Our body-shop customers want a floor-mounted six-axis robot arm for heavy spot-welding guns and big castings. It should carry 260 kg at 3,100 mm, measured from the base axis to the wrist centre. A gun's centre of gravity can lie 300 mm beyond the tool face and 200 mm off its axis. Their cycles are planned on 100, 105, 95, 120, 120 and 200°/s, from the base axis to the tool, and on a repeatability of 0.3 mm. The base axis has to cover a full turn and still have a hard stop for a full-speed runaway with full load. A small repair after such a crash is fine.

It bolts to their floor plates with eight M20, on rectangles of 470 x 524 and 550 x 410 mm. Tools fit ISO 9409-1-200-6-M12, and welding current must not get into the arm. Our existing cabinet feeds the motors at 200 V. Air and one signal lead have to come out near the elbow. Robots stand close together, so the turning body under the arm may not sweep more than 850 mm from the base axis. Keep it under 2,000 kg, and let a fork truck carry it: forks up to 150 x 60, about 800 apart. Forearm and wrist get splashed and need IP67; IP54 will do for the rest.

We'd build 600 a year, and I want the arm without its cabinet to cost us under €30,000. We have machining centres, lathes, gear cutting, heat treatment, sheet metal and welding in house. Foundries, forges, moulders, tube and plate merchants and the drive and bearing makers are all within reach.

The designer's answer:

**Where the payload's moment goes**

The load is 260 kg, or 2,550 N. Its centre can lie 300 mm beyond the tool face and 200 mm off axis. With a tool face 302 mm from the wrist centre, that is sqrt(602² + 200²) = 634 mm out. J4 and J5 then see 1,620 Nm from the load alone, and J6 sees 510 Nm.

A plain serial arm would put the whole payload moment on J2: 2,550 N x (2.73 + 0.63) m = 8.6 kNm, before any arm weight. That calls for a bigger drive or a balancer, and both cost money and mass. I choose a parallelogram. J3's motor stays at the shoulder and tilts the forearm through a crank and a link, so J2 carries only forces that act at the elbow. The payload's share at J2 falls to 2,550 N x 1.05 m x sin 75° = 2.6 kNm. Forearm, wrist and elbow, about 360 kg, add 3.6 kNm. With the arm's own weight I estimate 7.5 kNm, just within J2's 7.7, so I leave out the balancer.

The shoulder stands 370 forward of the base axis, the lower arm is 1,050 long, and the forearm is 1,710 long and 200 above the elbow. The controller keeps the angle between the arms within 64° of square. With J2 at its 75° end and the forearm 11° down, the wrist then reaches 370 + 1,050 sin 75° + 1,710 cos 11° + 200 sin 11° = 3,101.

The same angle sizes the link. J3's 20 kNm peak on the 400 mm crank gives 50 kN when square, but 50 / cos 64° = 114 kN at the limit. There the line between the link's pins passes 175 mm from J2's axis, inside the crank's hub of 188 radius, so the link is bent round the hub.

**Six drives from two motors**

The cost aim decides the drives. I use two motor sizes: 40 Nm for J1 to J3 and 12 Nm for J4 to J6, both turning at up to 4,000 rpm, with brakes and absolute encoders. J2 and J3 share one cycloidal reducer size, one cast shoulder plate and one type of motor, on opposite cheeks. Only the ratio differs. The reducers' own main bearings carry the driven joints; a ball bearing between crank and lower arm, and one on the far side of J5, give a second support there.

| Axis | Total ratio | Rated torque, Nm | Speed, °/s |
|---|---|---|---|
| J1 | 56 x 90/22 | 7,000 | 100 |
| J2 | 228 | 7,700 | 105 |
| J3 | 252 | 8,000 | 95 |
| J4 | 66 x 72/24 | 1,800 | 120 |
| J5 | 99 x 64/32 | 1,800 | 120 |
| J6 | 66 x 58/38 | 900 | 200 |

J2 at 105°/s turns its motor at 17.5 x 228 = 3,990 rpm, so its ratio uses the whole speed range. Twenty M12 screws hold each shoulder reducer's case. Their friction carries 20 x 65 kN x 0.15 x 0.193 m = 38 kNm against the 20 kNm peak.

The shoulder motors sit straight behind their reducers. An offset gear stage would make the body narrower but adds gears and bearings. The encoder caps end 619 from the centre plane, which gives a sweep of 746, so I keep the simple layout.

**Three shafts through one forearm**

Three wrist motors weigh 38 kg. At the wrist they would add 38 x 9.81 x 1.7 = 630 Nm to J3, which has nothing to spare. They stand behind the elbow instead and drive three concentric tubes through module 2 spur pairs, all at 96 mm centres.

The inner tube, 31 over 22 and 1.5 m long, would first whirl near 2,050 rpm if held only at its ends, and J6 turns it at about 2,200. So each inner tube gets a steady near mid-span: two thin ball bearings in an aluminium ring, held in the next tube by O-rings.

At the wrist the outer tube drives J4's hollow reducer. The middle one drives J5 through a mitre pair. The inner one drives J6 through two mitre pairs with three spur gears between them. Shims behind the mitre gears set their backlash. Spur flanks stay as hobbed and hardened. That saves grinding, at some cost in noise and lost motion.

**Iron, bar and sheet**

At 600 a year, patterns pay. Welded boxes would need long seams, stress relief and the same machining afterwards. The base is cast iron; table, turret, shoulder plates, lower arm, crank, link, elbow, forearm and wrist housings are ductile iron, all sand cast. Machined faces get 3 mm of stock.

The forearm is cast in one with its flanges. Its tube is 165 over 145, with a section modulus of 178,000 mm³, so even J3's full 20 kNm gives only 112 MPa, where common ductile iron yields at about 250. Its front seats are cut with the finished rear seat located on the fixture, so that the shafts lie in line. The lower arm is a box with 14 mm walls. A ring rib under its open fork, 12 thick, keeps the box square when J1 twists it, and a window in the rib passes the harness and the core.

Pins are turned from tempered 42CrMo4, and spur gears are hobbed in 16MnCr5, except J1's large centre gear, which is 42CrMo4. Covers and brackets are laser-cut steel, but for two aluminium covers on the wrist. The fork pockets are sawn hollow section, 188 x 88 inside and 816 between centres.

**A full turn and a hard stop**

A fixed post would cost about 6° each way, from the half widths of post and dog: 44 mm at a radius of 438. My post swings on a pin. The dog under the table pushes it aside until it meets a wall of its notch, just past the half turn. The dog is 10 mm bent plate that gives way and is replaced. That is cheaper than a buffer.

The screws between table and turret hold 14 x 121 kN x 0.15 x 0.268 m = 68 kNm by friction, which is no more than the blow. So six solid dowels, 20 thick, stand among them and can take all of it: 42 kN each, or 135 MPa of shear in hardened steel and 75 MPa on the iron. They are tight in the table and have 0.1 of play in the turret, so that they don't fight its pilot.

**Leads, air and welding current**

Eighteen motor leads, the air hose and the tool lead rise through a 90 mm bore on J1's axis, which is why J1's reducer is hollow. Rubber glands grip them below and above, with 1.2 m between free to twist. The leads for the elbow then pass inside the lower arm. Air and signals come out at a box behind the elbow. A 3 mm laminate disc, ceramic dowels and insulating washers keep welding current out of the tool flange.

**Building and service**

The base takes J1's reducer, table, centre gear and turret. Lower arm and crank are joined first and hoisted between the cheeks; reducers, plates and motors follow from each side. Then come elbow, link, forearm with its nested shafts, wrist, harness and covers. Elbow and link pins have puller threads, so a preload shim can be changed. The arm must be propped before a J2 or J3 motor comes off, for the brake leaves with it. Lower arm and crank must each get a locking pin to the turret for this, sized for the full holding torque. Its place has to be worked out: 220 from the axis a pin would bear up to 8.8 / 0.22 = 40 kN across a gap of 36 mm, and the flanges' rims are only 25 wide outside the reducers.

**Against the brief**

- Payload: can be held; J3's motor heat and reducer life are to be checked. With the load's centre on the tool face and the forearm level, J3 needs about 8.0 kNm, all of its rating. With the centre 634 mm from the wrist it needs about 8.8. The rating allows for a fifth lost in the gears, but at rest they cost the motor nothing: it holds the load with 8,800 / 252 = 35 Nm of its 40. Lifting takes 40 x 8.8 / 8.0 = 44 Nm, which the motor can give for part of a cycle only, and 8.8 kNm in motion shortens the reducer's life. Both must be worked out for the customers' cycles before release, and where they fall short J3 needs a stronger motor or reducer, for 260 kg is the buyer's figure. J2 has 7.7 against 7.5 kNm. J4 and J5 need about 1,720 Nm once the wrist's own weight is added, against 1,800, and J6 needs 510 against 900. For J2, J4 and J5 that is too close for estimated weights: their torques must be worked out from the drawn masses, and an axis that comes out over needs a bigger drive, or J2 a balancer.
- Reach: met, 3,101 mm, with J2 at its end and the arms at their 64° limit. A forearm of 1,705 would fall 4 mm short.
- Speeds: the ratios give them within 4,000 rpm, but not yet shown under full load. At 4,000 rpm a main motor's 5.5 kW is only 13 Nm, and J3's lift takes up to 44. Each axis must be set against its motor's torque curve, and a motor that is too weak replaced by a larger one. Starting times are to be tested.
- Repeatability of 0.3 mm: to be tested. I estimate 1.2 arcmin of lost motion in J6's gears.
- Full turn: met, 180° each way. Against its wall the post stands 7.3° aside, and the half widths of post and dog take about 6.8° of that.
- Hard stop: missed without the brake, to be tested with it. I estimate a runaway at 10.8 kJ with the load far out. The dog absorbs 8.9 at best and the brake 2.1, so without the brake it falls short. The dog must bend further, at no greater force, until it takes all 10.8 alone; its shape has to be found by bending trials. J2 and J3 have only a lug and pads for optional stop blocks, and only the controller holds the arms' 64° limit; J2, J3 and that limit must each get standard stops, sized for a runaway. The model below has neither that dog, nor these stops, nor the locking pins, and can't be released before they are in it.
- Floor bolts, tool face, and air and signals at the elbow: met, with eight 24 mm holes on 470 x 524 and 550 x 410, six M12 on a 200 circle, and an air union and a socket on the elbow box.
- 200 V supply: met for voltage. The buyer must confirm that the cabinet gives J1 to J3 30 A each, and 90 A at peak, and J4 to J6 15 A each, and 55 A at peak.
- Insulation: provided, to be tested.
- Sweep: met, 746 mm.
- Mass: met, about 1,800 kg.
- Forks: met for size. Balance on the truck is to be tested.
- IP67 and IP54: to be tested. Lip seals, O-rings and gaskets are in place.
- €30,000: not costed; it must be, from suppliers' quotes and our own shop times, before release. Shared drives, no balancer, unground spur flanks and the sacrificial dog serve it.

Heavy sections in the turret's left ring and foot and the arm's left ear may hold shrinkage, so the first castings are radiographed there.

design.py (build123d, millimetres) builds the pieces and their assembly, and ends with product, the parts list, where each made piece names the folder of its shop programs. Its other words: bodies: what moves as one, the first standing still; joins: how the copies of a body hold; joints: a tree, each at 0 in the pose drawn; stops: copies that meet at the end of a range; loops: pins that close a linkage; couples: gears, screws, belts and cables; cables: drawn only; order: each copy with the way it comes from, and how far; show: about six seconds of the product at work; stands: false if it is held, hung or bolted down; mounted: what a wall, door or bench holds; yearly: how many are made in a year; spec: the ratings, loads, sizes and flows of such a product; drives: what moves each axis; tools: tool points with their payload. Part 1 of 5:

FILE: design.py
"""Six-axis parallelogram arm, 260 kg at 3,100 mm. x points forward, y to the robot's left."""

import math
from collections import namedtuple

from build123d import *


# ---------------------------------------------------------------- axes
BASE_TURN = -3.5
SHOULDER_X, SHOULDER_Z = 370, 950
ARM, CRANK = 1050, 400
RISE, FOREARM, FLANGE = 200, 1710, 270
J1_RATIO, J2_RATIO, J3_RATIO, J4_RATIO, J5_RATIO, J6_RATIO = 56, 228, 252, 66, 99, 66

# ---------------------------------------------------------------- shop sizes
STOCK = 3  # on the machined faces of castings, and the depth of their spot faces
LEAD = 0.8  # lead-in of milled seats
BREAK = 0.5  # on turned edges
SHARP_BELOW = 23  # smaller bores are drilled to size, and their edges only deburred
PLAY = 0.04  # off a small spigot that slips into its seat
FLOAT = 0.5  # behind a bearing ring that a stack of pieces must not pinch
DIAMOND_TIGHT, DIAMOND_PLAY = 0.02, 0.1  # on the shank of a diamond dowel, p6, and off its head
SHIM = 1  # chosen in steps of 0.05 to set a preload
GASKET, GASKET_GAP, FOAM, FOAM_GAP = 1, 0.8, 3, 2  # as cut, and as squeezed
CORD, GROOVE_DEEP, GROOVE_WIDE = 3, 2.4, 4  # of O-rings
SEAL_TIGHT = 0.06
BACKLASH = 0.04  # off a spur gear's tooth, over its module
MITRE_BACKLASH, SPLINE_BACKLASH = 0.05, 0.04
STUB_NECK, SHAFT_NECK, NOSE = 9, 11, 12  # the room that a hob needs behind splines of module 0.8 and 1; their lead-in cone
POINT = 0.3  # a drill's point over its diameter
SHEET, SHEET_BEND = 2, 3
Thread = namedtuple("Thread", "pitch clear head key sink")
METRIC = {4: Thread(0.7, 4.5, 7, 3, 8), 5: Thread(0.8, 5.5, 8.5, 4, 9.5), 6: Thread(1, 6.6, 10, 5, 11), 8: Thread(1.25, 9, 13, 6, 14.5),
          10: Thread(1.5, 11, 16, 8, 17.5), 12: Thread(1.75, 13.5, 18, 10, 20), 16: Thread(2, 17.5, 24, 14, 26), 20: Thread(2.5, 22, 30, 17, 33)}
Keyed = namedtuple("Keyed", "wide high deep")
KEYS = {6: Keyed(6, 6, 3.5), 8: Keyed(8, 7, 4), 10: Keyed(10, 8, 5)}  # DIN 6885 A

# ---------------------------------------------------------------- features
X, Y, Z = Vector(1, 0, 0), Vector(0, 1, 0), Vector(0, 0, 1)
SIDES = (-1, 1)  # right, left
CUT = Mode.SUBTRACT
Holes = namedtuple("Holes", "spots way d depth tap thread sink sunk reamed through", defaults=(0, 0, 0, 0, False, False))
Seat = namedtuple("Seat", "at out d depth cored island fit", defaults=(0, 0, False))
Pad = namedtuple("Pad", "at out along long wide corner depth")
Groove = namedtuple("Groove", "at out seat")
Keyseat = namedtuple("Keyseat", "size d middle long")
Teeth = namedtuple("Teeth", "module count low high")
Dowel = namedtuple("Dowel", "d circle angle turned", defaults=(0,))


def polar(r, angle):
    return r * math.cos(math.radians(angle)), r * math.sin(math.radians(angle))


def spot(axis, h, u=0, v=0):
    """The point h along an axis; u and v are the two other coordinates, in their order."""
    return Vector(h, u, v) if axis == X else Vector(u, h, v) if axis == Y else Vector(u, v, h)


def across(axis, h):
    return Plane.YZ.offset(h) if axis == X else Plane.XZ.offset(-h) if axis == Y else Plane.XY.offset(h)


def evenly(count, start=0):
    return [start + 360 * k / count for k in range(count)]


def ring(axis, h, d, angles, centre=(0, 0)):
    return [spot(axis, h, centre[0] + u, centre[1] + v) for u, v in (polar(d / 2, a) for a in angles)]


def facing(at, way, x_dir=None, turn=0):
    """The place of a piece whose own z points along way."""
    return Location(Plane(at, x_dir or (Y if abs(way.X) > 0.5 else X), way)) * Rot(0, 0, turn)


def spigot(seat):
    """The diameter that slips into a seat."""
    return seat - (PLAY if seat <= 100 else 0.1 if seat <= 250 else 0.16)


def mirrored(half, index=1):
    """A whole outline from the half on one side of its centre line."""
    return [*half, *(tuple(-c if k == index else c for k, c in enumerate(p)) for p in half[::-1] if p[index])]


def outline(points, plane=Plane.XY):
    """A sketch through corners (u, v) or (u, v, radius)."""
    with BuildSketch(plane) as sketch:
        Polygon(*[p[:2] for p in points], align=None)
        for u, v, radius in (p for p in points if len(p) > 2):
            fillet(sketch.vertices().sort_by_distance((u, v))[0], radius)
    return sketch.sketch


def oblong(u0, u1, v0, v1, *radius):
    return [(u0, v0, *radius), (u1, v0, *radius), (u1, v1, *radius), (u0, v1, *radius)]


def prism(axis, points, a, b, mode=Mode.ADD):
    return extrude(outline(points, across(axis, a)), b - a, dir=axis, mode=mode)


def barrel(axis, d, a, b, centre=(0, 0), mode=Mode.ADD):
    with BuildSketch(across(axis, a)) as sketch, Locations(centre):
        Circle(d / 2)
    return extrude(sketch.sketch, b - a, dir=axis, mode=mode)


def revolved(profile, way=Z, at=(0, 0, 0), mode=Mode.ADD):
    """Revolves corners (diameter, height) or (diameter, height, radius) about the line through at."""
    plane = Plane(facing(at, way))
    section = outline([(d / 2, *rest) for d, *rest in profile], Plane(plane.origin, plane.x_dir, -plane.y_dir))
    return revolve(section, Axis(at, way), mode=mode)


def stepped(outer, inner=(), edge=BREAK):
    """The section of a turned piece. outer, inner: height, diameter, height, ... from below; outside corners are broken."""
    def corners(run):
        return [(run[k], run[k + j]) for k in range(1, len(run), 2) for j in (-1, 1)]
    bore = corners(inner or (outer[0], 0, outer[-1]))
    points = corners(outer) + bore[::-1]
    points = [p for p in points if points.count(p) == 1]
    section = []
    for a, b, c in zip(points[-1:] + points, points, points[1:] + points[:1]):
        back, on = Vector((a[0] - b[0]) / 2, a[1] - b[1]), Vector((c[0] - b[0]) / 2, c[1] - b[1])
        if (b not in bore or b[0] >= SHARP_BELOW) and on.cross(back).Z > 0 and min(back.length, on.length) > 2 * edge:
            section += [(round(b[0] + 2 * edge * w.X, 3), round(b[1] + edge * w.Y, 3)) for w in (back.normalized(), on.normalized())]
        else:
            section.append(b)
    return section


def led_in(section, land, end, under, long):
    """A seal's land whose end tapers at about 20 degrees, to so far under its diameter that it lifts the lip."""
    first = next(k for k, (d, z) in enumerate(section) if d == land and z > end - long)
    return list(dict.fromkeys([*section[:first], (land, end - long), (round(land - under, 2), end), *section[first + 2:]]))


def led_in_below(section, land, end, under, long):
    """The same taper at a land's lower end."""
    first = next(k for k, (d, _) in enumerate(section) if d == land)
    return [*section[:first - 1], (round(land - under, 2), end), (land, end + long), *section[first + 1:]]


def tapped(size, thread, spots, way, through=False):
    pitch = METRIC[size].pitch
    return Holes(spots, way, round(size - pitch + 0.04, 1), thread + (0 if through else math.ceil(3 * pitch)), size, thread, through=through)


def cleared(size, depth, spots, way, sunk=0):
    return Holes(spots, way, METRIC[size].clear, depth, sink=METRIC[size].sink * bool(sunk), sunk=sunk, through=True)


def dowelled(dowel, axis, h, way, centre=(0, 0)):
    """The reamed hole for one half of the dowel that clocks a flange."""
    return Holes(ring(axis, h, dowel.circle, [dowel.angle], centre), way, dowel.d, dowel.d + 2, reamed=True)


def radial_plug(d, bore, h, angle):
    """A grease port in the wall of a round case."""
    return tapped(10, (d - bore) / 2, ring(Z, h, d, [angle]), -Vector(*polar(1, angle)), True)


def tooling(depth, spots, way, reliefs=(0,), relief=18):
    """Holes by which a casting is screwed to its fixture, with a relief for the screw's head at each machined end."""
    ends = [(spots, way), ([p + way * depth for p in spots], -way)]
    return [Holes(spots, way, 9, depth, through=True), *(Holes(*ends[k], relief, 8) for k in reliefs)]


def drill(groups):
    for holes in groups:
        steps = [(holes.sink, holes.sunk)] * bool(holes.sink) + [(holes.tap, holes.thread)] * bool(holes.tap)
        steps += [(holes.d, holes.depth)] * (not (holes.tap and holes.through))
        above, end = -1, steps[-1][1] + holes.through
        heights = [above, *(h for d, h in steps[:-1]), end]
        section = [(0, above), *((d, h) for (d, _), *run in zip(steps, heights, heights[1:]) for h in run), (0, end + (0 if holes.through else POINT * holes.d))]
        cutter = revolved(section, mode=Mode.PRIVATE)
        add([cutter.moved(facing(p, holes.way)) for p in holes.spots], mode=CUT)


def machine(cuts):
    for cut in cuts:
        if isinstance(cut, Pad):
            with BuildSketch(Plane(cut.at, cut.along, cut.out)) as face:
                RectangleRounded(cut.long, cut.wide, cut.corner)
            extrude(face.sketch, cut.depth, mode=CUT)
            continue
        if isinstance(cut, Groove):
            revolved(oblong(o_ring_circle(cut.seat) - GROOVE_WIDE, o_ring_circle(cut.seat) + GROOVE_WIDE, -GROOVE_DEEP, 0), cut.out, cut.at, CUT)
            continue
        top, lead = cut.depth, LEAD * cut.fit
        wall = [(cut.d, top - lead), (cut.d + 2 * lead, top)] if lead and not cut.island else [(cut.d, top)]
        island = [(cut.island - 2 * lead, top), (cut.island, top - lead)] if lead and cut.island else [(cut.island, top)]
        revolved([(cut.island, 0), (cut.d, 0), *wall, *island], cut.out, cut.at, CUT)


def faced(at, out, d, cored=0, island=0):
    return Seat(at, out, d, STOCK + 1, cored, island)


def bored(at, out, d, depth, cored=None):
    return Seat(at, out, d, depth, d - 2 * STOCK if cored is None else cored, fit=True)


def keyseat(seats):
    for seat in seats:
        key = KEYS[seat.size]
        with BuildSketch(Plane((seat.d / 2 - key.deep, 0, seat.middle), Z, X)) as slot:
            SlotOverall(seat.long, key.wide)
        extrude(slot.sketch, key.high, mode=CUT)


def keyway_top(size, bore):
    return bore / 2 + KEYS[size].high - KEYS[size].deep + 0.3


def keyway(size, bore, low, high):
    prism(Z, oblong(0, keyway_top(size, bore), -size / 2, size / 2), low, high, CUT)


def key_place(seat):
    return facing((seat.d / 2 - KEYS[seat.size].deep, 0, seat.middle), X, Z)


def heads(holes, lift=0):
    """The places of the screws in a group of holes."""
    return [facing(p + holes.way * (holes.sunk - lift), -holes.way) for p in holes.spots]


def threads(*groups):
    return [{"male": False, "d": h.tap, "pitch": METRIC[h.tap].pitch, "from": tuple(p), "to": tuple(p + h.way * h.thread)} for h in groups for p in h.spots]


def flank(module, count, backlash):
    """One side of a 20 degree involute tooth space, from root to tip: radius and angle from the space's middle."""
    pitch, press = module * count / 2, math.radians(20)
    base, root, tip = pitch * math.cos(press), pitch - 1.25 * module, pitch + module
    def angle(r):
        at = math.acos(min(base / r, 1))
        return math.degrees((math.pi * module / 2 + backlash) / (2 * pitch) + math.tan(at) - at - math.tan(press) + press)
    return [(r, angle(r)) for r in (root + (tip - root) * k / 6 for k in range(7))]


def hob(teeth, backlash=None):
    side, pitch = flank(teeth.module, teeth.count, backlash or BACKLASH * teeth.module), 360 / teeth.count
    outside = side[-1][0] + 1
    with BuildSketch(Plane.XY.offset(teeth.low - 1)) as space:
        with BuildLine():
            left, right = ([polar(r, pitch / 2 + s * a) for r, a in side] for s in SIDES)
            Spline(*left)
            Spline(*right)
            Line(left[0], right[0])
            Polyline(left[-1], polar(outside, pitch / 2 - side[-1][1]), polar(outside, pitch / 2 + side[-1][1]), right[-1])
        make_face()
    cutter = extrude(space.sketch, teeth.high - teeth.low + 2, dir=Z, mode=Mode.PRIVATE)
    with PolarLocations(0, teeth.count):
        add(cutter, mode=CUT)


def tip(teeth):
    return teeth.module * (teeth.count + 2)


def root(teeth):
    return teeth.module * (teeth.count - 2.5)


def pitch_circle(teeth):
    return round(teeth.module * teeth.count, 1)


def neck(splines, run_out):
    """The groove for the hob's run-out, above a shaft's splines or, if negative, below them: its diameter and its two ends."""
    end = splines.high if run_out > 0 else splines.low
    return round(root(splines) - 0.2, 1), *sorted((end, end + run_out))


def cut_splines(*ends):
    """20 degree involute splines that centre on their flanks; ends: the teeth, and their run-out."""
    for splines, run_out in ends:
        d, low, high = neck(splines, run_out)
        revolved(oblong(d, tip(splines) + 8, low, high), mode=CUT)
        hob(splines, SPLINE_BACKLASH)


def nosed(section, splines):
    """A shaft whose splines taper out in a cone, which finds the tube's bore."""
    cone = {(tip(splines), splines.high - BREAK): (tip(splines), splines.high - NOSE), (tip(splines) - 2 * BREAK, splines.high): (root(splines) - 1.5, splines.high)}
    return [cone.get(corner, corner) for corner in section]


def broach_outline(splines):
    """The splines of a bore, which is as wide as their pitch circle; each flank is straight, and tangent to the shaft's."""
    (low, high), pitch = flank(splines.module, splines.count, 0)[4:6], 360 / splines.count

    def corner(middle, side, share):
        a, b = (Vector(polar(r, middle + side * (pitch / 2 - angle))) for r, angle in (low, high))
        return tuple(a + (b - a) * share)[:2]
    return [corner(middle, side, share) for middle in evenly(splines.count) for side, share in ((-1, -1), (-1, 2.7), (1, 2.7), (1, -1))]


def meshed(toward, phase, count, mate):
    """How far a gear of mate teeth is turned, from the line back to the gear that it meshes with."""
    return 180 / mate - (phase - toward) * count / mate


def bent_strip(corners, plane, wide, thick=SHEET, bend=SHEET_BEND):
    """Sheet along the corners of its outside, which turn to the left."""
    points = [Vector(p) for p in corners]
    inward = [Z.cross(b - a).normalized() for a, b in zip(points, points[1:])]
    inner = [p + (m + n) * (thick / (1 + m.dot(n))) for p, m, n in zip(points, inward[:1] + inward, inward + inward[-1:])]
    def rounded(run, radius):
        return [(p.X, p.Y, radius)[:3 if 0 < k < len(run) - 1 else 2] for k, p in enumerate(run)]
    extrude(outline(rounded(points, bend + thick) + rounded(inner, bend)[::-1], plane), wide, dir=plane.z_dir)


# ---------------------------------------------------------------- standard parts
def make_screw(size, length):
    """ISO 4762."""
    head = METRIC[size].head
    with BuildPart() as screw:
        revolved([(0, -length), (size - 1.2, -length), (size, 0.6 - length), (size, 0), (head, 0), (head, 0.9 * size), (head - 0.18 * size, size), (0, size)])
        with BuildSketch(Plane.XY.offset(size)):
            RegularPolygon(METRIC[size].key / 2, 6, major_radius=False)
        extrude(amount=-0.55 * size, mode=CUT)
    return screw.part


def make_grease_plug():
    with BuildPart() as plug:
        revolved([(0, -10), (8.8, -10), (10, -9.4), (10, 0), (0, 0)])
        with BuildSketch():
            RegularPolygon(2.5, 6, major_radius=False)
        extrude(amount=-4, mode=CUT)
    return plug.part


def make_dowel(d, length):
    with BuildPart() as dowel:
        revolved(stepped((0, d, length), edge=d / 10))
    return dowel.part


def make_diamond_dowel(d):
    """A round shank to press in, and a head with two lands: they clock a flange, and leave its pilot to centre it."""
    shank, head, land, across_flanks = d + DIAMOND_TIGHT, d - DIAMOND_PLAY, d / 6, 2 * d / 3
    with BuildPart() as dowel:
        revolved([(0, 0), (head, 0), (head, 0.8 * d), (0.8 * d, d), (0, d)])
        prism(Z, mirrored([(land / 2, d / 2), (across_flanks / 2, 0), (land / 2, -d / 2)], 0), 0, d, Mode.INTERSECT)
        revolved([(0, -d), (0.8 * d, -d), (shank, -0.9 * d), (shank, 0), (0, 0)])
    return dowel.part


def make_nut(size, flats, high):
    with BuildPart() as nut:
        with BuildSketch():
            RegularPolygon(flats / 2, 6, major_radius=False)
            Circle(size / 2, mode=CUT)
        extrude(amount=high)
    return nut.part


def make_stud(size, length):
    with BuildPart() as stud:
        revolved(stepped((-length, size, 0)))
    return stud.part


def make_ring(bore, outside, thick, holes=()):
    """A washer, shim, flat gasket or cap."""
    with BuildPart() as piece:
        revolved(oblong(bore, outside, 0, thick))
        drill(holes)
    return piece.part


CLIP_BORE, CLIP_BAND, CLIP_WIDE, CLIP_TAB, CLIP_REACH = 34, 3, 15, 2, 40
CLIP_LOOP = Vector(-CLIP_REACH, 0, CLIP_BORE / 2 + CLIP_BAND)


def make_harness_clip():
    """Its screw is on z, and the harness runs along y."""
    with BuildPart() as clip:
        barrel(Y, CLIP_BORE + 2 * CLIP_BAND, -CLIP_WIDE / 2, CLIP_WIDE / 2, (CLIP_LOOP.X, CLIP_LOOP.Z))
        prism(Y, oblong(-CLIP_REACH, 10, 0, CLIP_TAB), -CLIP_WIDE / 2, CLIP_WIDE / 2)
        barrel(Y, CLIP_BORE, -CLIP_WIDE, CLIP_WIDE, (CLIP_LOOP.X, CLIP_LOOP.Z), CUT)
        drill([cleared(8, CLIP_TAB, [Z * CLIP_TAB], -Z)])
    return clip.part


def make_key(size, length):
    with BuildPart() as key:
        with BuildSketch():
            SlotOverall(length, size)
        extrude(amount=KEYS[size].high)
    return key.part


Bearing = namedtuple("Bearing", "bore outside wide")
BEARINGS = {"6003": Bearing(17, 35, 10), "6004": Bearing(20, 42, 12), "6030": Bearing(150, 225, 35), "6205": Bearing(25, 52, 15),
            "6706": Bearing(30, 37, 4), "6804": Bearing(20, 32, 7), "6810": Bearing(50, 65, 7), "6816": Bearing(80, 100, 10), "6826": Bearing(130, 165, 18), "6906": Bearing(30, 47, 9),
            "6911": Bearing(55, 80, 13), "6917": Bearing(85, 120, 18), "7009": Bearing(45, 75, 16), "32010": Bearing(50, 80, 20), "32014": Bearing(70, 110, 25)}


def journal(name):
    """A shaft that an inner ring is pressed on, k5."""
    return round(BEARINGS[name].bore + 0.01, 2)


def housing(name):
    """A bore that an outer ring is pressed into: M7, or P7 for the cup of a taper bearing."""
    return round(BEARINGS[name].outside - (0.04 if name.startswith("32") else 0.01), 2)


def make_bearing_ring(name, outer):
    """The inner ring, or the outer ring with the balls or rollers; a taper bearing's cone is thickest at the top."""
    bore, outside, wide = BEARINGS[name]
    race, groove, taper = bore + 0.32 * (outside - bore), 0.12 * (outside - bore), name.startswith("32")
    track = [(race - groove * taper, 0), (race - groove * taper, 0.15 * wide), (race - groove * (1 + taper / 2), 0.3 * wide), (race - groove * (1 - taper), 0.7 * wide), (race, 0.85 * wide), (race, wide)]
    with BuildPart() as bearing:
        if outer:
            revolved([(outside - 0.6, 0), (outside, 0.3), (outside, wide - 0.3), (outside - 0.6, wide), *((d + 0.06, z) for d, z in track[::-1])])
        else:
            revolved([(bore + 0.8, 0), *track, (bore + 0.8, wide), (bore, wide - 0.4), (bore, 0.4)])
    return bearing.part


def make_lip_seal(bore, outside, wide):
    """DIN 3760 A; its rubber jacket is tight in its seat."""
    with BuildPart() as seal:
        revolved([(bore + 3, 0), (outside - 1, 0), (outside + SEAL_TIGHT, 0.5), (outside + SEAL_TIGHT, wide), (outside - 4, wide), (outside - 4, 2), (bore + 6, 2), (bore + 6, 0.8 * wide),
                  (bore + 2, 0.8 * wide), (bore, 0.65 * wide), (bore, 0.55 * wide), (bore + 3, 0.3 * wide)])
    return seal.part


def o_ring_circle(seat):
    return seat - 2 * GROOVE_DEEP + CORD


def make_o_ring(seat):
    with BuildPart() as o_ring:
        Torus(o_ring_circle(seat) / 2, CORD / 2)
    return o_ring.part


def lying_in(groove):
    return facing(groove.at - groove.out * (GROOVE_DEEP - CORD / 2), groove.out)


def grooved(seat, low, middle, high):
    """A spigot with its O-ring groove, as a run of stepped()."""
    return low, spigot(seat), middle - GROOVE_WIDE / 2, seat - 2 * GROOVE_DEEP, middle + GROOVE_WIDE / 2, spigot(seat), high


# ---------------------------------------------------------------- servo motors: z = 0 at the flange, the shaft toward -z
Motor = namedtuple("Motor", "square corner flange long pilot circle screw shaft reach key end_screw")
BIG = Motor(174, 224, 18, 240, 114, 200, 12, 32, 70, Keyseat(10, 32, -42, 45), 10)
SMALL = Motor(130, 164, 12, 190, 110, 145, 8, 24, 58, Keyseat(8, 24, -38, 32), 8)
MOTOR_SPIGOT, MOTOR_CAP, CODER, CODER_HIGH, PLUG_THREAD = 9, 10, 92, 30, 10
POWER_PLUG, BRAKE_PLUG, ENCODER_PLUG, SIGNAL_PLUG_LONG = 36, 12, 16, 40  # three threads, so that no plug fits another's socket
BRAKE_BACK, BRAKE_LONG = 10, 44


def octagon(flats):
    return [polar(flats / 2 / math.cos(math.pi / 8), a) for a in evenly(8, 22.5)]


def motor_holes(motor):
    return cleared(motor.screw, motor.flange, ring(Z, motor.flange, motor.circle, evenly(4, 45)), -Z)


def motor_taps(motor, place, thread, through=False):
    spots = [(place * Pos(p.X, p.Y, 0)).position for p in motor_holes(motor).spots]
    return tapped(motor.screw, thread, spots, -Plane(place).z_dir, through)


def motor_sockets(motor):
    """Where the power, brake and encoder plugs are screwed on."""
    side = -motor.square / 2 - 8
    return facing((0, side, motor.long - 28), -Y), facing((0, side, motor.flange + 22), -Y), facing((0, -CODER / 2 - 6, motor.long + MOTOR_CAP + 14), -Y)


def socket_thread(place, d):
    return {"male": True, "d": d, "pitch": 1, "from": tuple(place.position), "to": tuple((place * Pos(0, 0, PLUG_THREAD)).position)}


def shaft_tap(motor):
    return tapped(motor.end_screw, 2.5 * motor.end_screw, [Vector(0, 0, -motor.reach)], Z)


def add_socket(place, d):
    revolved([(0, -10), (d + 6, -10), (d + 6, 0), (d, 0), (d, PLUG_THREAD), (0, PLUG_THREAD)], -Y, place.position)


def make_stator(motor):
    half, brake = motor.square / 2, motor.long - BRAKE_BACK - BRAKE_LONG
    with BuildPart() as stator:
        with BuildSketch():
            Rectangle(motor.square, motor.square)
            Circle(motor.corner / 2, mode=Mode.INTERSECT)
        extrude(amount=motor.flange)
        prism(Z, octagon(motor.square - 2 * (motor is SMALL)), motor.flange, motor.long)
        revolved(stepped(grooved(motor.pilot, -MOTOR_SPIGOT, -MOTOR_SPIGOT / 2, 0), edge=0.3))
        for place, d in zip(motor_sockets(motor), (POWER_PLUG, BRAKE_PLUG)):
            add_socket(place, d)
        revolved(stepped((-MOTOR_SPIGOT, motor.shaft + 3.1, 20, 1.1 * half + 2, brake, 1.6 * half, motor.long), edge=0), mode=CUT)
        drill([motor_holes(motor)])
    return stator.part


def make_rotor(motor):
    half, brake = motor.square / 2, motor.long - BRAKE_BACK - BRAKE_LONG
    with BuildPart() as rotor:
        revolved(stepped((-motor.reach, motor.shaft - PLAY / 2, -12, motor.shaft + 3, 20.1, 1.1 * half, brake - 8, motor.shaft, brake + 20, 1.3 * half, brake + 26,
                          16, motor.long + MOTOR_CAP + 6, 50, motor.long + MOTOR_CAP + 8)))
        keyseat([motor.key])
        drill([shaft_tap(motor)])
    return rotor.part


def make_brake(motor):
    """Magnet, springs and plates round the rotor's friction disc."""
    half, low = motor.square / 2, motor.long - BRAKE_BACK - BRAKE_LONG
    with BuildPart() as brake:
        revolved(stepped((low, 1.6 * half, low + BRAKE_LONG), (low, motor.shaft + 10, low + 19.7, 1.3 * half + 4, low + 26.3, motor.shaft + 10, low + BRAKE_LONG)))
    return brake.part


def make_motor_cap(motor):
    top = motor.long + MOTOR_CAP
    with BuildPart() as cap:
        prism(Z, octagon(motor.square), motor.long, top)
        prism(Z, octagon(CODER), top, top + CODER_HIGH)
        fillet(cap.edges().group_by(Axis.Z)[-1], 4)
        prism(Z, oblong(-22, 22, CODER / 2 - 2, CODER / 2 + 10, 2), top, top + CODER_HIGH - 8)
        add_socket(motor_sockets(motor)[2], ENCODER_PLUG)
        revolved(stepped((motor.long, 16.2, top, CODER - 12, top + CODER_HIGH - 4), edge=0), mode=CUT)
        drill([Holes(ring(Z, top, motor.square - 4, evenly(4, 22.5 + 45)), -Z, 8, 4), Holes(ring(Z, top + CODER_HIGH, CODER - 14, evenly(4, 45)), -Z, 6, 1)])
    return cap.part


def make_encoder_board():
    """Reads the code disc on the rotor's tail."""
    with BuildPart() as board:
        barrel(Z, CODER - 12, 0, 1.6)
        prism(Z, oblong(-10, 10, -10, 10), 1.6, 4)
        prism(Z, oblong(16, 26, -8, 8), -3, 0)
    return board.part


def make_power_plug():
    """An angled round plug; the lead leaves along x."""
    with BuildPart() as plug:
        revolved(stepped((0, 46, 18, 38, 26, 42, 44, 36, 66), (0, POWER_PLUG, PLUG_THREAD + 1, 0, 66), 1.5))
        revolved(stepped((0, 30, 30, 34, 42, 24, 50), edge=1), X, (0, 0, 47))
    return plug.part


def make_signal_plug(d):
    with BuildPart() as plug:
        revolved(stepped((0, d + 6, 14, d + 2, 30, 12, SIGNAL_PLUG_LONG), (0, d, PLUG_THREAD + 1, 0, SIGNAL_PLUG_LONG), 1))
    return plug.part


# ---------------------------------------------------------------- cycloidal reducers: z = 0 at the face by which the case is bolted
def make_reducer_case(outside, carrier, holes, race, end_cover=None):
    """The pin ring with the outer races of the two main bearings; race: the heights of its rib."""
    with BuildPart() as case:
        revolved(stepped(outside, (outside[0], carrier + 0.1, race[0], carrier - 15.9, race[1], carrier + 0.1, outside[-1]), 0.6))
        if end_cover:
            revolved(end_cover)
        drill(holes)
    return case.part


def make_reducer_carrier(outside, inside, holes, race, *grooves):
    """Carrier, crankshafts and cycloid discs, drawn as one."""
    with BuildPart() as carrier:
        revolved(stepped(outside, inside, 0.6))
        d = max(outside[1::2])
        revolved(oblong(d - 16, d + 2, race[0] - 0.05, race[1] + 0.05), mode=CUT)
        machine(grooves)
        drill(holes)
    return carrier.part


# ---------------------------------------------------------------- base and J1
BASE_TOP, BASE_WALL, BASE_SIDE, BASE_FRONT, FOOT_HIGH = 170, 15, 292, 335, 35
BASE_PLAN = mirrored([(BASE_FRONT, 165, 10), (262, 165, 25), (190, 235, 25), (190, BASE_SIDE, 10), (-190, BASE_SIDE, 10), (-190, 235, 25), (-262, 165, 25), (-360, 165)])
BASE_ROOM = mirrored([(320, 150, 8), (255, 150, 30), (175, 228, 30), (175, 277, 8), (-175, 277, 8), (-175, 228, 30), (-255, 150, 30), (-380, 150)])
FOOT_PLAN = [(175, 150), (352, 150, 8), (352, 255, 10), (320, 288, 10), (175, 288)]
BOX_BACK, BOX_FRONT, BOX_SIDE, BOX_TOP, POST_SEAT = -472, -352, 262, 222, 205
BOX_SECTION = [(BOX_BACK, 12, 6), (BOX_FRONT, 12), (BOX_FRONT, BOX_TOP, 8), (BOX_BACK, BOX_TOP, 8)]
DRUM_SEAT, DRUM_PILOT, DRUM, DRUM_HIGH, DRUM_CIRCLE = 207, 420, 514, 85, 480
PIPE, PIPE_BORE, PIPE_SEAT, PIPE_FOOT, PIPE_TOP = 110, 90, 100, 172, 460
STOP_PIVOT, STOP_PIN, STOP_PIN_DEEP, STOP_ARM, STOP_HALF, STOP_THICK, STOP_WALL = -378, 40, 30, 60, 32, 40, 84
STOP_SCREW, STOP_THREAD, STOP_FLOOR_THICK = 20, 30, 31
STOP_FLOOR = Pad(Vector(STOP_PIVOT - STOP_ARM / 2, 0, POST_SEAT), Z, X, 160, 2 * STOP_WALL, 12, STOCK + 1)  # it bears the post's foot right up to the walls
BASE_DOWEL = Dowel(12, DRUM_CIRCLE, 0)
GLAND, GLAND_BORE, GLAND_CIRCLE, GLAND_ANGLES, GLAND_THICK, GLAND_GAP = 150, 96, 132, (60, 120, 240, 300), 10, 8  # one in the base, one over the cable pipe
BULKHEAD, BULKHEAD_HOLE, GLAND_FLATS = BOX_FRONT - BASE_WALL, (-90, 100), 120
CORNERS = [(a, b) for a in SIDES for b in SIDES]
FLOOR_BOLTS = [(235, 262), (275, 205)]  # eight Ø24, counterbored Ø38 x 5, for M20
FOOT_TAPS = [(288, 264), (318, 190)]
FOOT_STUDS = [Vector(a * x, -y, FOOT_HIGH) for a, (x, y) in zip((1, -1), FOOT_TAPS)]
FOOT_THREADS = tapped(12, FOOT_HIGH, [Vector(a * x, b * y, FOOT_HIGH) for a, b in CORNERS for x, y in FOOT_TAPS], -Z, True)
SIDE_COVER, SIDE_WINDOW = oblong(-178, 100, 14, 164, 6), oblong(-140, 62, 42, 138, 15)
SIDE_COVER_SCREWS = [(x, z) for x in (-160, 82) for z in (30, 150)]
PANEL, PANEL_WINDOW, PANEL_THICK = oblong(-245, 245, 26, 196, 6), oblong(-220, 220, 48, 174, 15), 4
PANEL_FACE = BOX_BACK - FOAM_GAP - PANEL_THICK
PANEL_SCREWS = [(y, z) for y in (-233, 0, 233) for z in (36, 186)]
SIDE_PAD, FRONT_PAD = BASE_SIDE + 3, BASE_TOP + 6
DECK, BASE_FLOOR, BOX_FLOOR, BOX_ROOF, DRAIN_X, DRAIN_Y, DRAIN_Z = 20, 18, 22, POST_SEAT - 20, -40, -152, 122
J1_DRAIN = tapped(10, 14, [Vector(DRAIN_X, DRAIN_Y - 16, DRAIN_Z)], Y)  # behind the side cover
DRAIN_WAY = Holes([Vector(DRAIN_X, DRAIN_Y, BASE_TOP)], -Z, 8, BASE_TOP - DRAIN_Z)
EARTH_TAP = tapped(6, 13, [Vector(-382, -195, 150)], X)  # its face is left bare
BASE_CUTS = [faced(Z * DRUM_SEAT, Z, 540, DRUM_PILOT - 6), bored(Z * (DRUM_SEAT - 27), Z, DRUM_PILOT, 27),
             faced(Z * PIPE_FOOT, Z, 140, PIPE_SEAT - 6), bored(Z * 134, Z, PIPE_SEAT, PIPE_FOOT - 134),
             STOP_FLOOR, bored(Vector(STOP_PIVOT, 0, POST_SEAT - STOP_PIN_DEEP), Z, STOP_PIN, STOP_PIN_DEEP, 0),
             *(Pad(Vector(a * 264, b * 219, 0), -Z, X, 196, 158, 12, STOCK + 1) for a, b in CORNERS)]
BASE_TOOLING = tooling(FOOT_HIGH, [Vector(a * 320, b * 252, 0) for a, b in CORNERS], Z)
BASE_HOLES = [Holes([Vector(a * x, b * y, FOOT_HIGH) for a, b in CORNERS for x, y in FLOOR_BOLTS], -Z, 24, FOOT_HIGH, sink=38, sunk=5, through=True),
              FOOT_THREADS, tapped(12, 28, ring(Z, DRUM_SEAT, DRUM_CIRCLE, evenly(24, 7.5)), -Z),
              tapped(STOP_SCREW, STOP_THREAD, [Vector(STOP_PIVOT, 0, POST_SEAT - STOP_PIN_DEEP)], -Z, True), dowelled(BASE_DOWEL, Z, DRUM_SEAT, -Z),
              tapped(6, BASE_WALL, ring(X, BULKHEAD, GLAND_CIRCLE, [a + 90 for a in GLAND_ANGLES], BULKHEAD_HOLE), X, True),
              tapped(8, BASE_WALL, [Vector(x, -BASE_SIDE, z) for x, z in SIDE_COVER_SCREWS], Y, True),
              tapped(6, BASE_WALL + 3, [Vector(BOX_BACK, y, z) for y, z in PANEL_SCREWS], X),
              *(tapped(10, 14, [Vector(158, s * SIDE_PAD, z) for z in (75, 135)], -Y * s) for s in SIDES),
              *(tapped(10, 14, [Vector(-432, s * (BOX_SIDE + 4), z) for z in (50, 90, 150)], -Y * s) for s in SIDES),
              tapped(8, 10, [Vector(305, y, FRONT_PAD) for y in (-60, -30, 60, 90)], -Z), DRAIN_WAY, J1_DRAIN, EARTH_TAP]


def base_casting():
    with BuildPart() as base:
        prism(Z, BASE_PLAN, 8, BASE_TOP)
        fillet(base.edges().group_by(Axis.Z)[-1].filter_by(lambda e: e.center().X > -355), 6)
        prism(Y, BOX_SECTION, -BOX_SIDE, BOX_SIDE)
        prism(Y, [(BOX_FRONT - 10, BASE_TOP - 10), (BOX_FRONT + 40, BASE_TOP - 10), (BOX_FRONT - 2, BOX_TOP - 10)], -150, 150)
        prism(X, mirrored([(STOP_WALL + 8, BOX_TOP + 1), (STOP_WALL, BOX_TOP - 8), (STOP_WALL, POST_SEAT + STOCK)], 0), BOX_BACK - 1, BOX_FRONT + 30, CUT)
        for a, b in CORNERS:
            prism(Z, [(a * x, b * y, *r) for x, y, *r in FOOT_PLAN], -STOCK, FOOT_HIGH)
        for s in SIDES:
            prism(Y, oblong(-447, -417, 30, 172, 8), s * (BOX_SIDE - 1), s * (BOX_SIDE + 4))
            prism(Y, oblong(140, 174, 20, 160, 4), s * (BASE_SIDE - 1), s * SIDE_PAD)
        prism(Z, oblong(292, BASE_FRONT - 2, -85, 105, 6), BASE_TOP - 6, FRONT_PAD)
        prism(Z, BASE_ROOM, BASE_FLOOR, BASE_TOP - DECK, CUT)
        prism(Z, oblong(BOX_BACK + BASE_WALL, BOX_FRONT - BASE_WALL, BASE_WALL - BOX_SIDE, BOX_SIDE - BASE_WALL, 6), BOX_FLOOR, BOX_ROOF, CUT)
        revolved([(DRUM_PILOT - 6, 160), (580, 160), (580, BASE_TOP + 0.5), (524, BASE_TOP + 0.5, 26), (524, DRUM_SEAT + STOCK), (DRUM_PILOT - 6, DRUM_SEAT + STOCK)])
        for angle in evenly(4, 45):  # ribs
            with Locations(Rot(0, 0, angle)):
                add(prism(Y, [(60, 135), (290, 110), (290, 155), (60, 155)], -6, 6, Mode.PRIVATE))
        for s in SIDES:  # metal behind the blind holes and the notch
            prism(Y, oblong(143, 178, 58, 152, 4), s * (BASE_SIDE - 27), s * (BASE_SIDE - 12))
            prism(Y, oblong(-447, -417, 32, BOX_ROOF + 10, 8), s * (BOX_SIDE - 23), s * (BOX_SIDE - 12))  # up to the roof, which feeds it
        prism(X, oblong(-37, 37, 8, 84, 4), BASE_FRONT - 28, BASE_FRONT - 10)
        prism(Z, oblong(DRAIN_X - 14, DRAIN_X + 14, DRAIN_Y - 16, DRAIN_Y + 13, 4), DRAIN_Z - 13, BASE_TOP - DECK + 2)
        earth = EARTH_TAP.spots[0]
        revolved([(0, 0), (20, 0), (24, 18), (0, 18)], X, earth)
        prism(X, oblong(earth.Y - 13, earth.Y + 13, earth.Z - 13, BOX_ROOF + 10, 8), BULKHEAD - 8, BULKHEAD + 3)  # the roof feeds the earth boss through this rib
        barrel(Z, 134, 135, PIPE_FOOT + STOCK)
        barrel(Z, PIPE_SEAT - 6, 130, 180, mode=CUT)
        prism(X, mirrored([(STOP_WALL + 60, POST_SEAT - 19), (STOP_WALL + 30, POST_SEAT - STOP_FLOOR_THICK, 20)], 0), BOX_BACK + BASE_WALL, BULKHEAD)
        barrel(Z, 74, POST_SEAT - STOP_PIN_DEEP - 20, POST_SEAT + STOCK, (STOP_PIVOT, 0))
        barrel(Z, 54, POST_SEAT - STOP_PIN_DEEP - STOP_THREAD, POST_SEAT, (STOP_PIVOT, 0))
        prism(X, oblong(-160, 50, BASE_FLOOR - 2, BASE_TOP), BULKHEAD, BOX_FRONT)  # it takes the gland, and ties the stop pin's boss to the floor
        barrel(X, GLAND_BORE, BULKHEAD - 1, BOX_FRONT + 1, BULKHEAD_HOLE, CUT)
        prism(Y, SIDE_WINDOW, -BASE_SIDE - 1, -BASE_SIDE + BASE_WALL + 1, CUT)
        prism(X, PANEL_WINDOW, BOX_BACK - 1, BOX_BACK + BASE_WALL + 1, CUT)
        prism(X, [(-25, 0), (25, 0), (25, 72, 8), (-25, 72, 8)], BASE_FRONT - BASE_WALL - 1, BASE_FRONT + 1, CUT)
    return base.part


def make_base():
    with BuildPart() as base:
        add(base_casting())
        machine(BASE_CUTS)
        drill(BASE_TOOLING + BASE_HOLES)
    return base.part


COVER_THICK = 3
SIDE_COVER_HOLES = cleared(8, COVER_THICK, [Vector(x, z, COVER_THICK) for x, z in SIDE_COVER_SCREWS], -Z)


def make_side_cover():
    with BuildPart() as cover:
        prism(Z, SIDE_COVER, 0, COVER_THICK)
        drill([SIDE_COVER_HOLES])
    return cover.part


def make_frame(edge, window, thick, holes):
    """A flat gasket round a window."""
    with BuildPart() as gasket:
        prism(Z, edge, 0, thick)
        prism(Z, window, 0, thick, CUT)
        drill([holes])
    return gasket.part


def make_side_gasket():
    return make_frame(SIDE_COVER, SIDE_WINDOW, FOAM, SIDE_COVER_HOLES)


# The panel's sockets
SOCKET_PLACES, BATTERY_PLACE, AIR_PLACE = [(-105, 82), (-105, 140)], (110, 111), (-8, 70)
Socket = namedtuple("Socket", "holes window")
SOCKETS = POWER_SOCKET, SIGNAL_SOCKET = Socket(130, 112), Socket(103, 86)  # housing sizes 24B and 16B: holes 32 apart, cut-outs 35 high
SOCKET_SCREWS = [[(a * socket.holes / 2, b * 16) for a, b in CORNERS] for socket in SOCKETS]
BATTERY_SCREWS, CAP_SCREWS = [(a * 82, b * 40) for a, b in CORNERS], [(a * 82, 0) for a in SIDES]
FITTING_WINDOWS = [*(oblong(u - s.window / 2, u + s.window / 2, v - 17.5, v + 17.5, 3) for (u, v), s in zip(SOCKET_PLACES, SOCKETS)),
                 oblong(BATTERY_PLACE[0] - 73, BATTERY_PLACE[0] + 73, BATTERY_PLACE[1] - 37, BATTERY_PLACE[1] + 37, 3)]
PANEL_HOLES = [cleared(6, PANEL_THICK, [Vector(y, z, PANEL_THICK) for y, z in PANEL_SCREWS], -Z),
               tapped(4, PANEL_THICK, [Vector(u + a, v + b, PANEL_THICK) for (u, v), screws in zip(SOCKET_PLACES, SOCKET_SCREWS) for a, b in screws], -Z, True),
               tapped(4, PANEL_THICK, [Vector(BATTERY_PLACE[0] + a, BATTERY_PLACE[1] + b, PANEL_THICK) for a, b in BATTERY_SCREWS + CAP_SCREWS], -Z, True),
               cleared(16, PANEL_THICK, [Vector(*AIR_PLACE, PANEL_THICK)], -Z)]
FITTING_FLANGE, CELL, CELL_LONG, CELL_DEEP = 4, 34, 61.5, -9
CELL_PLACES = [(k - 1.5) * (CELL + 1) for k in range(4)]


def make_connector_panel():
    with BuildPart() as panel:
        prism(Z, PANEL, 0, PANEL_THICK)
        for window in FITTING_WINDOWS:
            prism(Z, window, 0, PANEL_THICK, CUT)
        drill(PANEL_HOLES)
    return panel.part

def make_panel_gasket():
    return make_frame(PANEL, PANEL_WINDOW, FOAM, PANEL_HOLES[0])


def make_panel_socket(size):
    flange, half = size.holes / 2 + 5, size.window / 2
    with BuildPart() as socket:
        prism(Z, oblong(-flange, flange, -21.5, 21.5, 5), 0, FITTING_FLANGE)
        prism(Z, oblong(-half - 4, half + 4, -21, 21, 4), FITTING_FLANGE, 28)
        prism(Z, oblong(1 - half, half - 1, -17, 17, 3), -20, 0)
        prism(Z, oblong(-half, half, -17.5, 17.5, 2), 14, 28, CUT)
        drill([cleared(4, FITTING_FLANGE, [Vector(a, b, FITTING_FLANGE) for a, b in SOCKET_SCREWS[SOCKETS.index(size)]], -Z)])
    return socket.part


def make_battery_box():
    """Its clips take four IEC R20 cells in series."""
    with BuildPart() as box:
        prism(Z, oblong(-90, 90, -48, 48, 6), 0, FITTING_FLANGE)
        prism(Z, oblong(-72, 72, -36, 36, 3), -30, 12)
        for u in CELL_PLACES:
            barrel(Y, CELL + 0.2, -CELL_LONG / 2, CELL_LONG / 2, (u, CELL_DEEP), CUT)
            prism(Z, oblong(u - CELL / 2 + 0.4, u + CELL / 2 - 0.4, -CELL_LONG / 2, CELL_LONG / 2), CELL_DEEP, 12, CUT)
        drill([cleared(4, FITTING_FLANGE, [Vector(a, b, FITTING_FLANGE) for a, b in BATTERY_SCREWS + CAP_SCREWS], -Z)])
    return box.part


def make_battery_cap():
    with BuildPart() as cap:
        prism(Z, oblong(-75, 75, -39, 39, 6), 0, 11)
        prism(Z, oblong(-90, 90, -12, 12, 6), 0, SHEET)
        prism(Z, oblong(-72.2, 72.2, -36.2, 36.2, 3), 0, 8.2, CUT)
        drill([cleared(4, SHEET, [Vector(a, b, SHEET) for a, b in CAP_SCREWS], -Z)])
    return cap.part


def make_cell():
    with BuildPart() as cell:
        revolved(stepped((0, CELL, CELL_LONG - 1.5, 9, CELL_LONG)))
    return cell.part


LUG_THICK, LUG_LONG, LUG_BARREL = 1, 17, 6.6


def make_earth_lug():
    with BuildPart() as lug:
        barrel(Z, 11, 0, LUG_THICK)
        prism(Z, oblong(0, 12, -3, 3), 0, LUG_THICK)
        barrel(X, LUG_BARREL, 9, LUG_LONG, (0, LUG_BARREL / 2 + 0.2))
        barrel(Z, 6.5, 0, LUG_THICK, mode=CUT)
    return lug.part


def make_air_union():
    with BuildPart() as union:
        revolved(stepped((-18, 16, 0, 18, 24), (-18, 10, 24)))
        with BuildSketch():
            RegularPolygon(11, 6, major_radius=False)
            Circle(5, mode=CUT)
        extrude(amount=7)
    return union.part


TOOL_SOCKET, TOOL_SOCKET_BACK = 20, 20


def make_tool_socket():
    with BuildPart() as socket:
        revolved(stepped((-TOOL_SOCKET_BACK, TOOL_SOCKET, 0, 30, 5, 24, 22), (-TOOL_SOCKET_BACK, 0, 8, 19, 22)))
    return socket.part


# The stop post swings: the table's dog pushes it aside until it meets a wall of the base's notch, just past the half turn either way.
STOP_SWING = math.degrees(math.asin((STOP_WALL - STOP_HALF) / STOP_ARM))
POST = [(0, STOP_THICK - 4), (62, STOP_THICK - 4), (60, 55, 6), (46, 63, 4), (46, 98, 12), (56, 108, 2), (56, 114, 2), (0, 114)]  # the dog meets its neck, and the head keeps it from riding off
# The blow tips the post onto the notch's floor, and the pin's head holds it down, close over a spot face.
POST_EYE, POST_END_PLAY, STOP_HEAD = STOP_THICK - STOCK, 0.2, 50
POST_CUTS = [Pad(X * -STOP_ARM / 2, -Z, X, STOP_ARM + 2 * STOP_HALF + 6, 2 * STOP_HALF + 6, 12, STOCK + 1), bored(Z * (STOP_THICK + 1), -Z, STOP_PIN, STOP_THICK + 1),
             faced(Z * POST_EYE, Z, STOP_HEAD + 2, STOP_PIN)]
STOP_PIN_HEAD = POST_EYE + POST_END_PLAY
STOP_SCREW_SEAT, STOP_PIN_TOP = STOP_PIN_HEAD + 5, STOP_PIN_HEAD + 20
STOP_PIVOT_PIN = stepped((-STOP_PIN_DEEP, spigot(STOP_PIN), STOP_PIN_HEAD, STOP_HEAD, STOP_PIN_TOP),
                         (-STOP_PIN_DEEP, METRIC[STOP_SCREW].clear, STOP_SCREW_SEAT, METRIC[STOP_SCREW].sink, STOP_PIN_TOP), 1)
PIPE_STOCK, PIPE_LAND = 112, 60  # its top is turned and ground for the seal, which stands with its lip toward the grease
CABLE_PIPE = led_in(stepped((PIPE_FOOT - 30, PIPE_SEAT + 0.09, PIPE_FOOT, PIPE_STOCK, PIPE_TOP - PIPE_LAND, PIPE, PIPE_TOP), (PIPE_FOOT - 30, PIPE_BORE, PIPE_TOP), 1), PIPE, PIPE_TOP, 6, 8)


def stop_post_casting():
    with BuildPart() as post:
        with BuildSketch(across(Z, -STOCK)), Locations((-STOP_ARM / 2, 0)):
            SlotCenterToCenter(STOP_ARM, 2 * STOP_HALF)
        extrude(amount=STOP_THICK + STOCK)
        fillet(post.edges().group_by(Axis.Z)[-1], 3)
        revolved(POST, Z, (-STOP_ARM, 0, 0))
        barrel(Z, STOP_PIN - 2 * STOCK, -STOCK, STOP_THICK, mode=CUT)
    return post.part


def make_stop_post():
    with BuildPart() as post:
        add(stop_post_casting())
        machine(POST_CUTS)
    return post.part


def make_stop_pin():
    with BuildPart() as pin:
        revolved(STOP_PIVOT_PIN)
    return pin.part


def make_cable_pipe():
    with BuildPart() as pipe:
        revolved(CABLE_PIPE)
    return pipe.part


J1_CARRIER, J1_OUTPUT, J1_CIRCLE, J1_RACE, J1_INPUT, J1_INPUT_TOP, J1_INPUT_CIRCLE, J1_BORE = 400, 105, 344, (15, 70), 220, 175, 190, 116
J1_CASE_HOLES = cleared(12, DRUM_HIGH, ring(Z, DRUM_HIGH, DRUM_CIRCLE, evenly(24, 7.5)), -Z)
J1_CARRIER_TAPS = tapped(16, 30, ring(Z, J1_OUTPUT, J1_CIRCLE, evenly(18)), -Z)
J1_INPUT_TAPS = tapped(8, 20, ring(Z, J1_INPUT_TOP, J1_INPUT_CIRCLE, evenly(6)), -Z, True)
J1_O_RING, J1_GROOVE = -12, Groove(Z * J1_OUTPUT, Z, 380)
J1_DOWEL = Dowel(12, J1_CIRCLE, 10)


def make_j1_case():
    return make_reducer_case((*grooved(DRUM_PILOT, -25, J1_O_RING, 0), DRUM, DRUM_HIGH, 450, DRUM_HIGH + 11), J1_CARRIER, [J1_CASE_HOLES, dowelled(BASE_DOWEL, Z, 0, Z)], J1_RACE)


def make_j1_carrier():
    return make_reducer_carrier((-20, spigot(J1_CARRIER), J1_OUTPUT), (-20, 150.1, 30, 160.1, 50, 150.1, J1_OUTPUT),
                                [J1_CARRIER_TAPS, dowelled(J1_DOWEL, Z, J1_OUTPUT, -Z)], J1_RACE, J1_GROOVE)


def make_j1_input():
    with BuildPart() as sleeve:
        revolved(stepped((-10, 150, 30.05, 160, 49.95, 150, J1_INPUT_TOP - 20, spigot(J1_INPUT), J1_INPUT_TOP), (-10, J1_BORE, J1_INPUT_TOP)))
        drill([J1_INPUT_TAPS])
    return sleeve.part


TABLE_LOW, TABLE_TOP, TABLE_PILOT, TABLE_SPIGOT = DRUM_SEAT + J1_OUTPUT, 368, 430, 6
SKIRT, SKIRT_LOW, SKIRT_TOP = 690, 335, 358
TURRET_CIRCLE, FLOOR_BOLT_ANGLES, LEDGE_BOLT_ANGLES = 536, [-33, -20, -7, 7, 20, 33], [83, 100, 120, 140, 160, 180, 260, 277]
TABLE_SECTION = [(296, TABLE_LOW - STOCK), (394, TABLE_LOW - STOCK), (396, TABLE_LOW - 9), (442, TABLE_LOW - 9), (446, SKIRT_LOW, 8), (SKIRT, SKIRT_LOW),
                 (SKIRT - 2, SKIRT_TOP, 4), (604, SKIRT_TOP, 3), (602, TABLE_TOP + STOCK), (438, TABLE_TOP + STOCK), (436, TABLE_TOP + TABLE_SPIGOT + STOCK),
                 (298, TABLE_TOP + TABLE_SPIGOT + STOCK), (294, SKIRT_LOW)]
TABLE_GROOVE = Groove(Z * TABLE_TOP, Z, 460)
TABLE_CUTS = [faced(Z * (TABLE_LOW - 6), -Z, 452, 390), bored(Z * TABLE_LOW, -Z, J1_CARRIER, 6, 290), faced(Z * (TABLE_TOP + TABLE_SPIGOT), Z, 446, 290),
              Seat(Z * TABLE_TOP, Z, 612, TABLE_SPIGOT, island=spigot(TABLE_PILOT), fit=True), TABLE_GROOVE]
TABLE_DOWEL, SKIRT_CIRCLE, SKIRT_ANGLES = Dowel(12, TURRET_CIRCLE, 27), 656, evenly(24, 7.5)  # the skirt's holes take further dogs, which narrow J1
# Solid dowels take the stop's blow between table and turret, should the screws slip; they are tight in the table, and have play in the turret.
BLOW_DOWEL, BLOW_DOWEL_LONG, BLOW_ANGLES = 20, 60, (60, 130, 170, 210, 240, 300)
# The dog is the stop's buffer: its tongue gives way in an overrun, and it is then replaced.
DOG_FACE, DOG_THICK, DOG_BEND, DOG_LOW, DOG_TOP, DOG_HALF, DOG_TIP = 320, 10, 20, 272, 333, 76, 450
DOG_PATH = [(DOG_FACE, DOG_TOP), (DOG_FACE, DOG_LOW), (DOG_TIP, DOG_LOW)]
DOG_TONGUE = [(354, DOG_HALF, 4), (384, 33, 36), (424, 18, 40), (DOG_TIP, 23, 4)]
DOG_SCREWS = [Vector(DOG_FACE, y, 315) for y in (-57, -19, 19, 57)]
DOG_HOLES = cleared(16, DOG_THICK, [p + X * DOG_THICK for p in DOG_SCREWS], -X)
TABLE_TOOLING = [tapped(10, SKIRT_TOP - SKIRT_LOW, ring(Z, SKIRT_TOP, SKIRT_CIRCLE, SKIRT_ANGLES[1:-1]), -Z, True)]
TABLE_HOLES = [cleared(16, TABLE_TOP + TABLE_SPIGOT - TABLE_LOW, ring(Z, TABLE_TOP + TABLE_SPIGOT, J1_CIRCLE, evenly(18)), -Z, 18),
               tapped(16, TABLE_TOP - SKIRT_LOW, ring(Z, TABLE_TOP, TURRET_CIRCLE, FLOOR_BOLT_ANGLES + LEDGE_BOLT_ANGLES), -Z, True),
               dowelled(J1_DOWEL, Z, TABLE_LOW, Z), dowelled(TABLE_DOWEL, Z, TABLE_TOP, -Z), tapped(16, 28, DOG_SCREWS, -X),
               tapped(10, 20, ring(Z, SKIRT_TOP, SKIRT_CIRCLE, (SKIRT_ANGLES[0], SKIRT_ANGLES[-1])), -Z),
               Holes(ring(Z, TABLE_TOP, TURRET_CIRCLE, BLOW_ANGLES), -Z, BLOW_DOWEL, TABLE_TOP - SKIRT_LOW, reamed=True, through=True)]


def table_casting():
    with BuildPart() as table:
        revolved(TABLE_SECTION)
        prism(Z, oblong(DOG_FACE - 43, DOG_FACE, -DOG_HALF, DOG_HALF, 4), 296, SKIRT_LOW + 2)
        with PolarLocations(0, 2, -75):  # notches of the zero marks
            add(prism(X, mirrored([(22, SKIRT_TOP + 1), (20, SKIRT_TOP - 13)], 0), SKIRT / 2 - 12, SKIRT, Mode.PRIVATE), mode=CUT)
        with BuildSketch(across(Z, SKIRT_TOP)):  # four shallow recesses, each round two of the skirt's holes
            with BuildLine(mode=Mode.PRIVATE):
                middle = CenterArc((0, 0), SKIRT_CIRCLE / 2, SKIRT_ANGLES[2], SKIRT_ANGLES[3] - SKIRT_ANGLES[2])
            with PolarLocations(0, 4):
                SlotArc(middle, 22)
        extrude(amount=-2, mode=CUT)
    return table.part


def make_table():
    with BuildPart() as table:
        add(table_casting())
        machine(TABLE_CUTS)
        drill(TABLE_TOOLING + TABLE_HOLES)
    return table.part


def make_stop_dog():
    with BuildPart() as dog:
        bent_strip(DOG_PATH, Plane.XZ.offset(-DOG_HALF), 2 * DOG_HALF, DOG_THICK, DOG_BEND)
        prism(Z, mirrored([(DOG_FACE, DOG_HALF), *DOG_TONGUE]), DOG_LOW, DOG_TOP, Mode.INTERSECT)
        drill([DOG_HOLES])
    return dog.part


J1_WHEEL, J1_MOTOR_SEAT, J1_MOTOR_ANGLE = Teeth(3, 90, 378, 404), 480, 222
J1_PINION = Teeth(3, 22, J1_WHEEL.low - 2 - J1_MOTOR_SEAT, J1_WHEEL.high + 2 - J1_MOTOR_SEAT)
J1_MOTOR_AT = polar(J1_WHEEL.module * (J1_WHEEL.count + J1_PINION.count) / 2, J1_MOTOR_ANGLE)
J1_MOTOR = Pos(*J1_MOTOR_AT, J1_MOTOR_SEAT) * Rot(0, 0, J1_MOTOR_ANGLE)
J1_BEARING, J1_SEAL = 412, (PIPE, 140, 12)
J1_SEAL_LOW, J1_JOURNAL_TOP = J1_BEARING + BEARINGS["6826"].wide + FLOAT, J1_BEARING + 17
CENTRE_GEAR = stepped((J1_WHEEL.low, tip(J1_WHEEL), J1_WHEEL.high, 140, J1_BEARING, journal("6826"), J1_JOURNAL_TOP),
                      (J1_WHEEL.low, J1_INPUT, DRUM_SEAT + J1_INPUT_TOP, J1_BORE, J1_JOURNAL_TOP))
CENTRE_GEAR_HOLES = cleared(8, J1_WHEEL.high - DRUM_SEAT - J1_INPUT_TOP, ring(Z, J1_WHEEL.high, J1_INPUT_CIRCLE, evenly(6)), -Z, 9)
JACKING_HOLES = tapped(8, CENTRE_GEAR_HOLES.depth, ring(Z, J1_WHEEL.high, J1_INPUT_CIRCLE, evenly(3, 30)), -Z, True)
PINION_MOUTH, CHIP_ROOM = -14, 8


def pinion_section(teeth, motor, sleeve, grip):
    """A pinion on a sleeve that takes the motor's shaft; grip: what its end screw passes."""
    seat = -motor.reach - grip
    nose = (seat, sleeve, teeth.low) if seat < teeth.low else (teeth.low,)
    sunk = (teeth.low, METRIC[motor.end_screw].sink + 0.5, seat) if seat > teeth.low else (seat,)
    return stepped((*nose, tip(teeth), teeth.high, sleeve, PINION_MOUTH), (*sunk, METRIC[motor.end_screw].clear, -motor.reach, motor.shaft, PINION_MOUTH))


def undercut(motor):
    """At the floor of the bore for a motor's shaft, where the keyway's tool and the grinding wheel run out: its diameter and its two ends."""
    return math.ceil(2 * math.hypot(keyway_top(motor.key.size, motor.shaft), motor.key.size / 2) + 1), -motor.reach, CHIP_ROOM - motor.reach


def blind_keyway(motor):
    barrel(Z, *undercut(motor), mode=CUT)
    keyway(motor.key.size, motor.shaft, CHIP_ROOM - motor.reach, PINION_MOUTH)


def make_pinion(section, teeth, motor):
    with BuildPart() as pinion:
        revolved(section)
        hob(teeth)
        blind_keyway(motor)
    return pinion.part


PINION_GRIP = 22
J1_PINION_SECTION = pinion_section(J1_PINION, BIG, 56, PINION_GRIP)


def make_j1_pinion():
    return make_pinion(J1_PINION_SECTION, J1_PINION, BIG)


def make_centre_gear():
    with BuildPart() as gear:
        revolved(CENTRE_GEAR)
        hob(J1_WHEEL)
        drill([CENTRE_GEAR_HOLES, JACKING_HOLES])
    return gear.part


# ---------------------------------------------------------------- turret
TURRET_FOOT, LEDGE, TUB_LOW, TUB_FLOOR, TUB_WALL = 580, 418, 440, 462, 22
CHEEK, CHEEK_REAR, CHEEK_BACK, WEB_HALF, WEB_SLOPE, FACET = 290, 248, -35, 222, 28.5, 68
RING, RING_IN, RING_OUT, RING_BORE, RING_CIRCLE = 490, 214, 295, 418, 448
SHOULDER = (SHOULDER_X, SHOULDER_Z)
CHEEK_SIDE = [(CHEEK_BACK, 400), (CHEEK_BACK, 842, 20), (195, 1105), SHOULDER, (598, 850), (648, 768), (760, 768), (760, 400)]
CABLE_WINDOW = [(2, 770, 12), (78, 770, 12), (78, 900, 10), (2, 822, 12)]
POCKET_TOP, POCKET_WALL = 590, 18
FORK_PADS, FORK_FACE, FORK_SCREW_Z, FORK_PITCH = (154, 378), 293, 467, 29
CLAMP_SCREWS = [(-16, 812), (24, 752)]
RING_DOWEL = Dowel(12, RING_CIRCLE, 270)
SLOT_RADIUS, SLOT_WIDE, SLOT_START, SLOT_SWEEP = 267, 18, -126, 26  # in the right cheek
J1_FILLER = tapped(10, TUB_FLOOR - TUB_LOW, [Vector(165, -60, TUB_FLOOR)], -Z, True)
TURRET_CUTS = [faced(Z * TABLE_TOP, -Z, TURRET_FOOT + 10, TABLE_PILOT - 6), bored(Z * (TABLE_TOP + 8), -Z, TABLE_PILOT, 8), faced(Z * J1_BEARING, -Z, 200, 159),
               bored(Z * J1_SEAL_LOW, -Z, BEARINGS["6826"].outside, J1_SEAL_LOW - J1_BEARING, 134), bored(Z * (J1_SEAL_LOW + J1_SEAL[2]), -Z, J1_SEAL[1], J1_SEAL[2], J1_BORE),
               Pad(J1_MOTOR.position, Z, Plane(J1_MOTOR).x_dir, 182, 182, 30, STOCK + 1), bored(J1_MOTOR.position - Z * 12, Z, BIG.pilot, 12),
               *(cut for s in SIDES for cut in (faced(spot(Y, s * RING_OUT, *SHOULDER), Y * s, RING + 8, RING_BORE - 6),
                                               bored(spot(Y, s * (RING_OUT - 20), *SHOULDER), Y * s, RING_BORE, 20),
                                               *(Pad(Vector(x, s * FORK_FACE, 471), Y * s, X, 110, 62, 12, STOCK) for x in FORK_PADS)))]
TURRET_TOOLING = [*tooling(LEDGE - TABLE_TOP, ring(Z, TABLE_TOP, 520, (110, 150, 190)), Z), *tooling(TUB_FLOOR - TABLE_TOP, ring(Z, TABLE_TOP, 520, (-45, 0, 45)), Z),
                  *(h for s in SIDES for h in tooling(RING_OUT - RING_IN, ring(Y, s * RING_OUT, 454, (60, 120, 180, 240, 300), SHOULDER), -Y * s))]
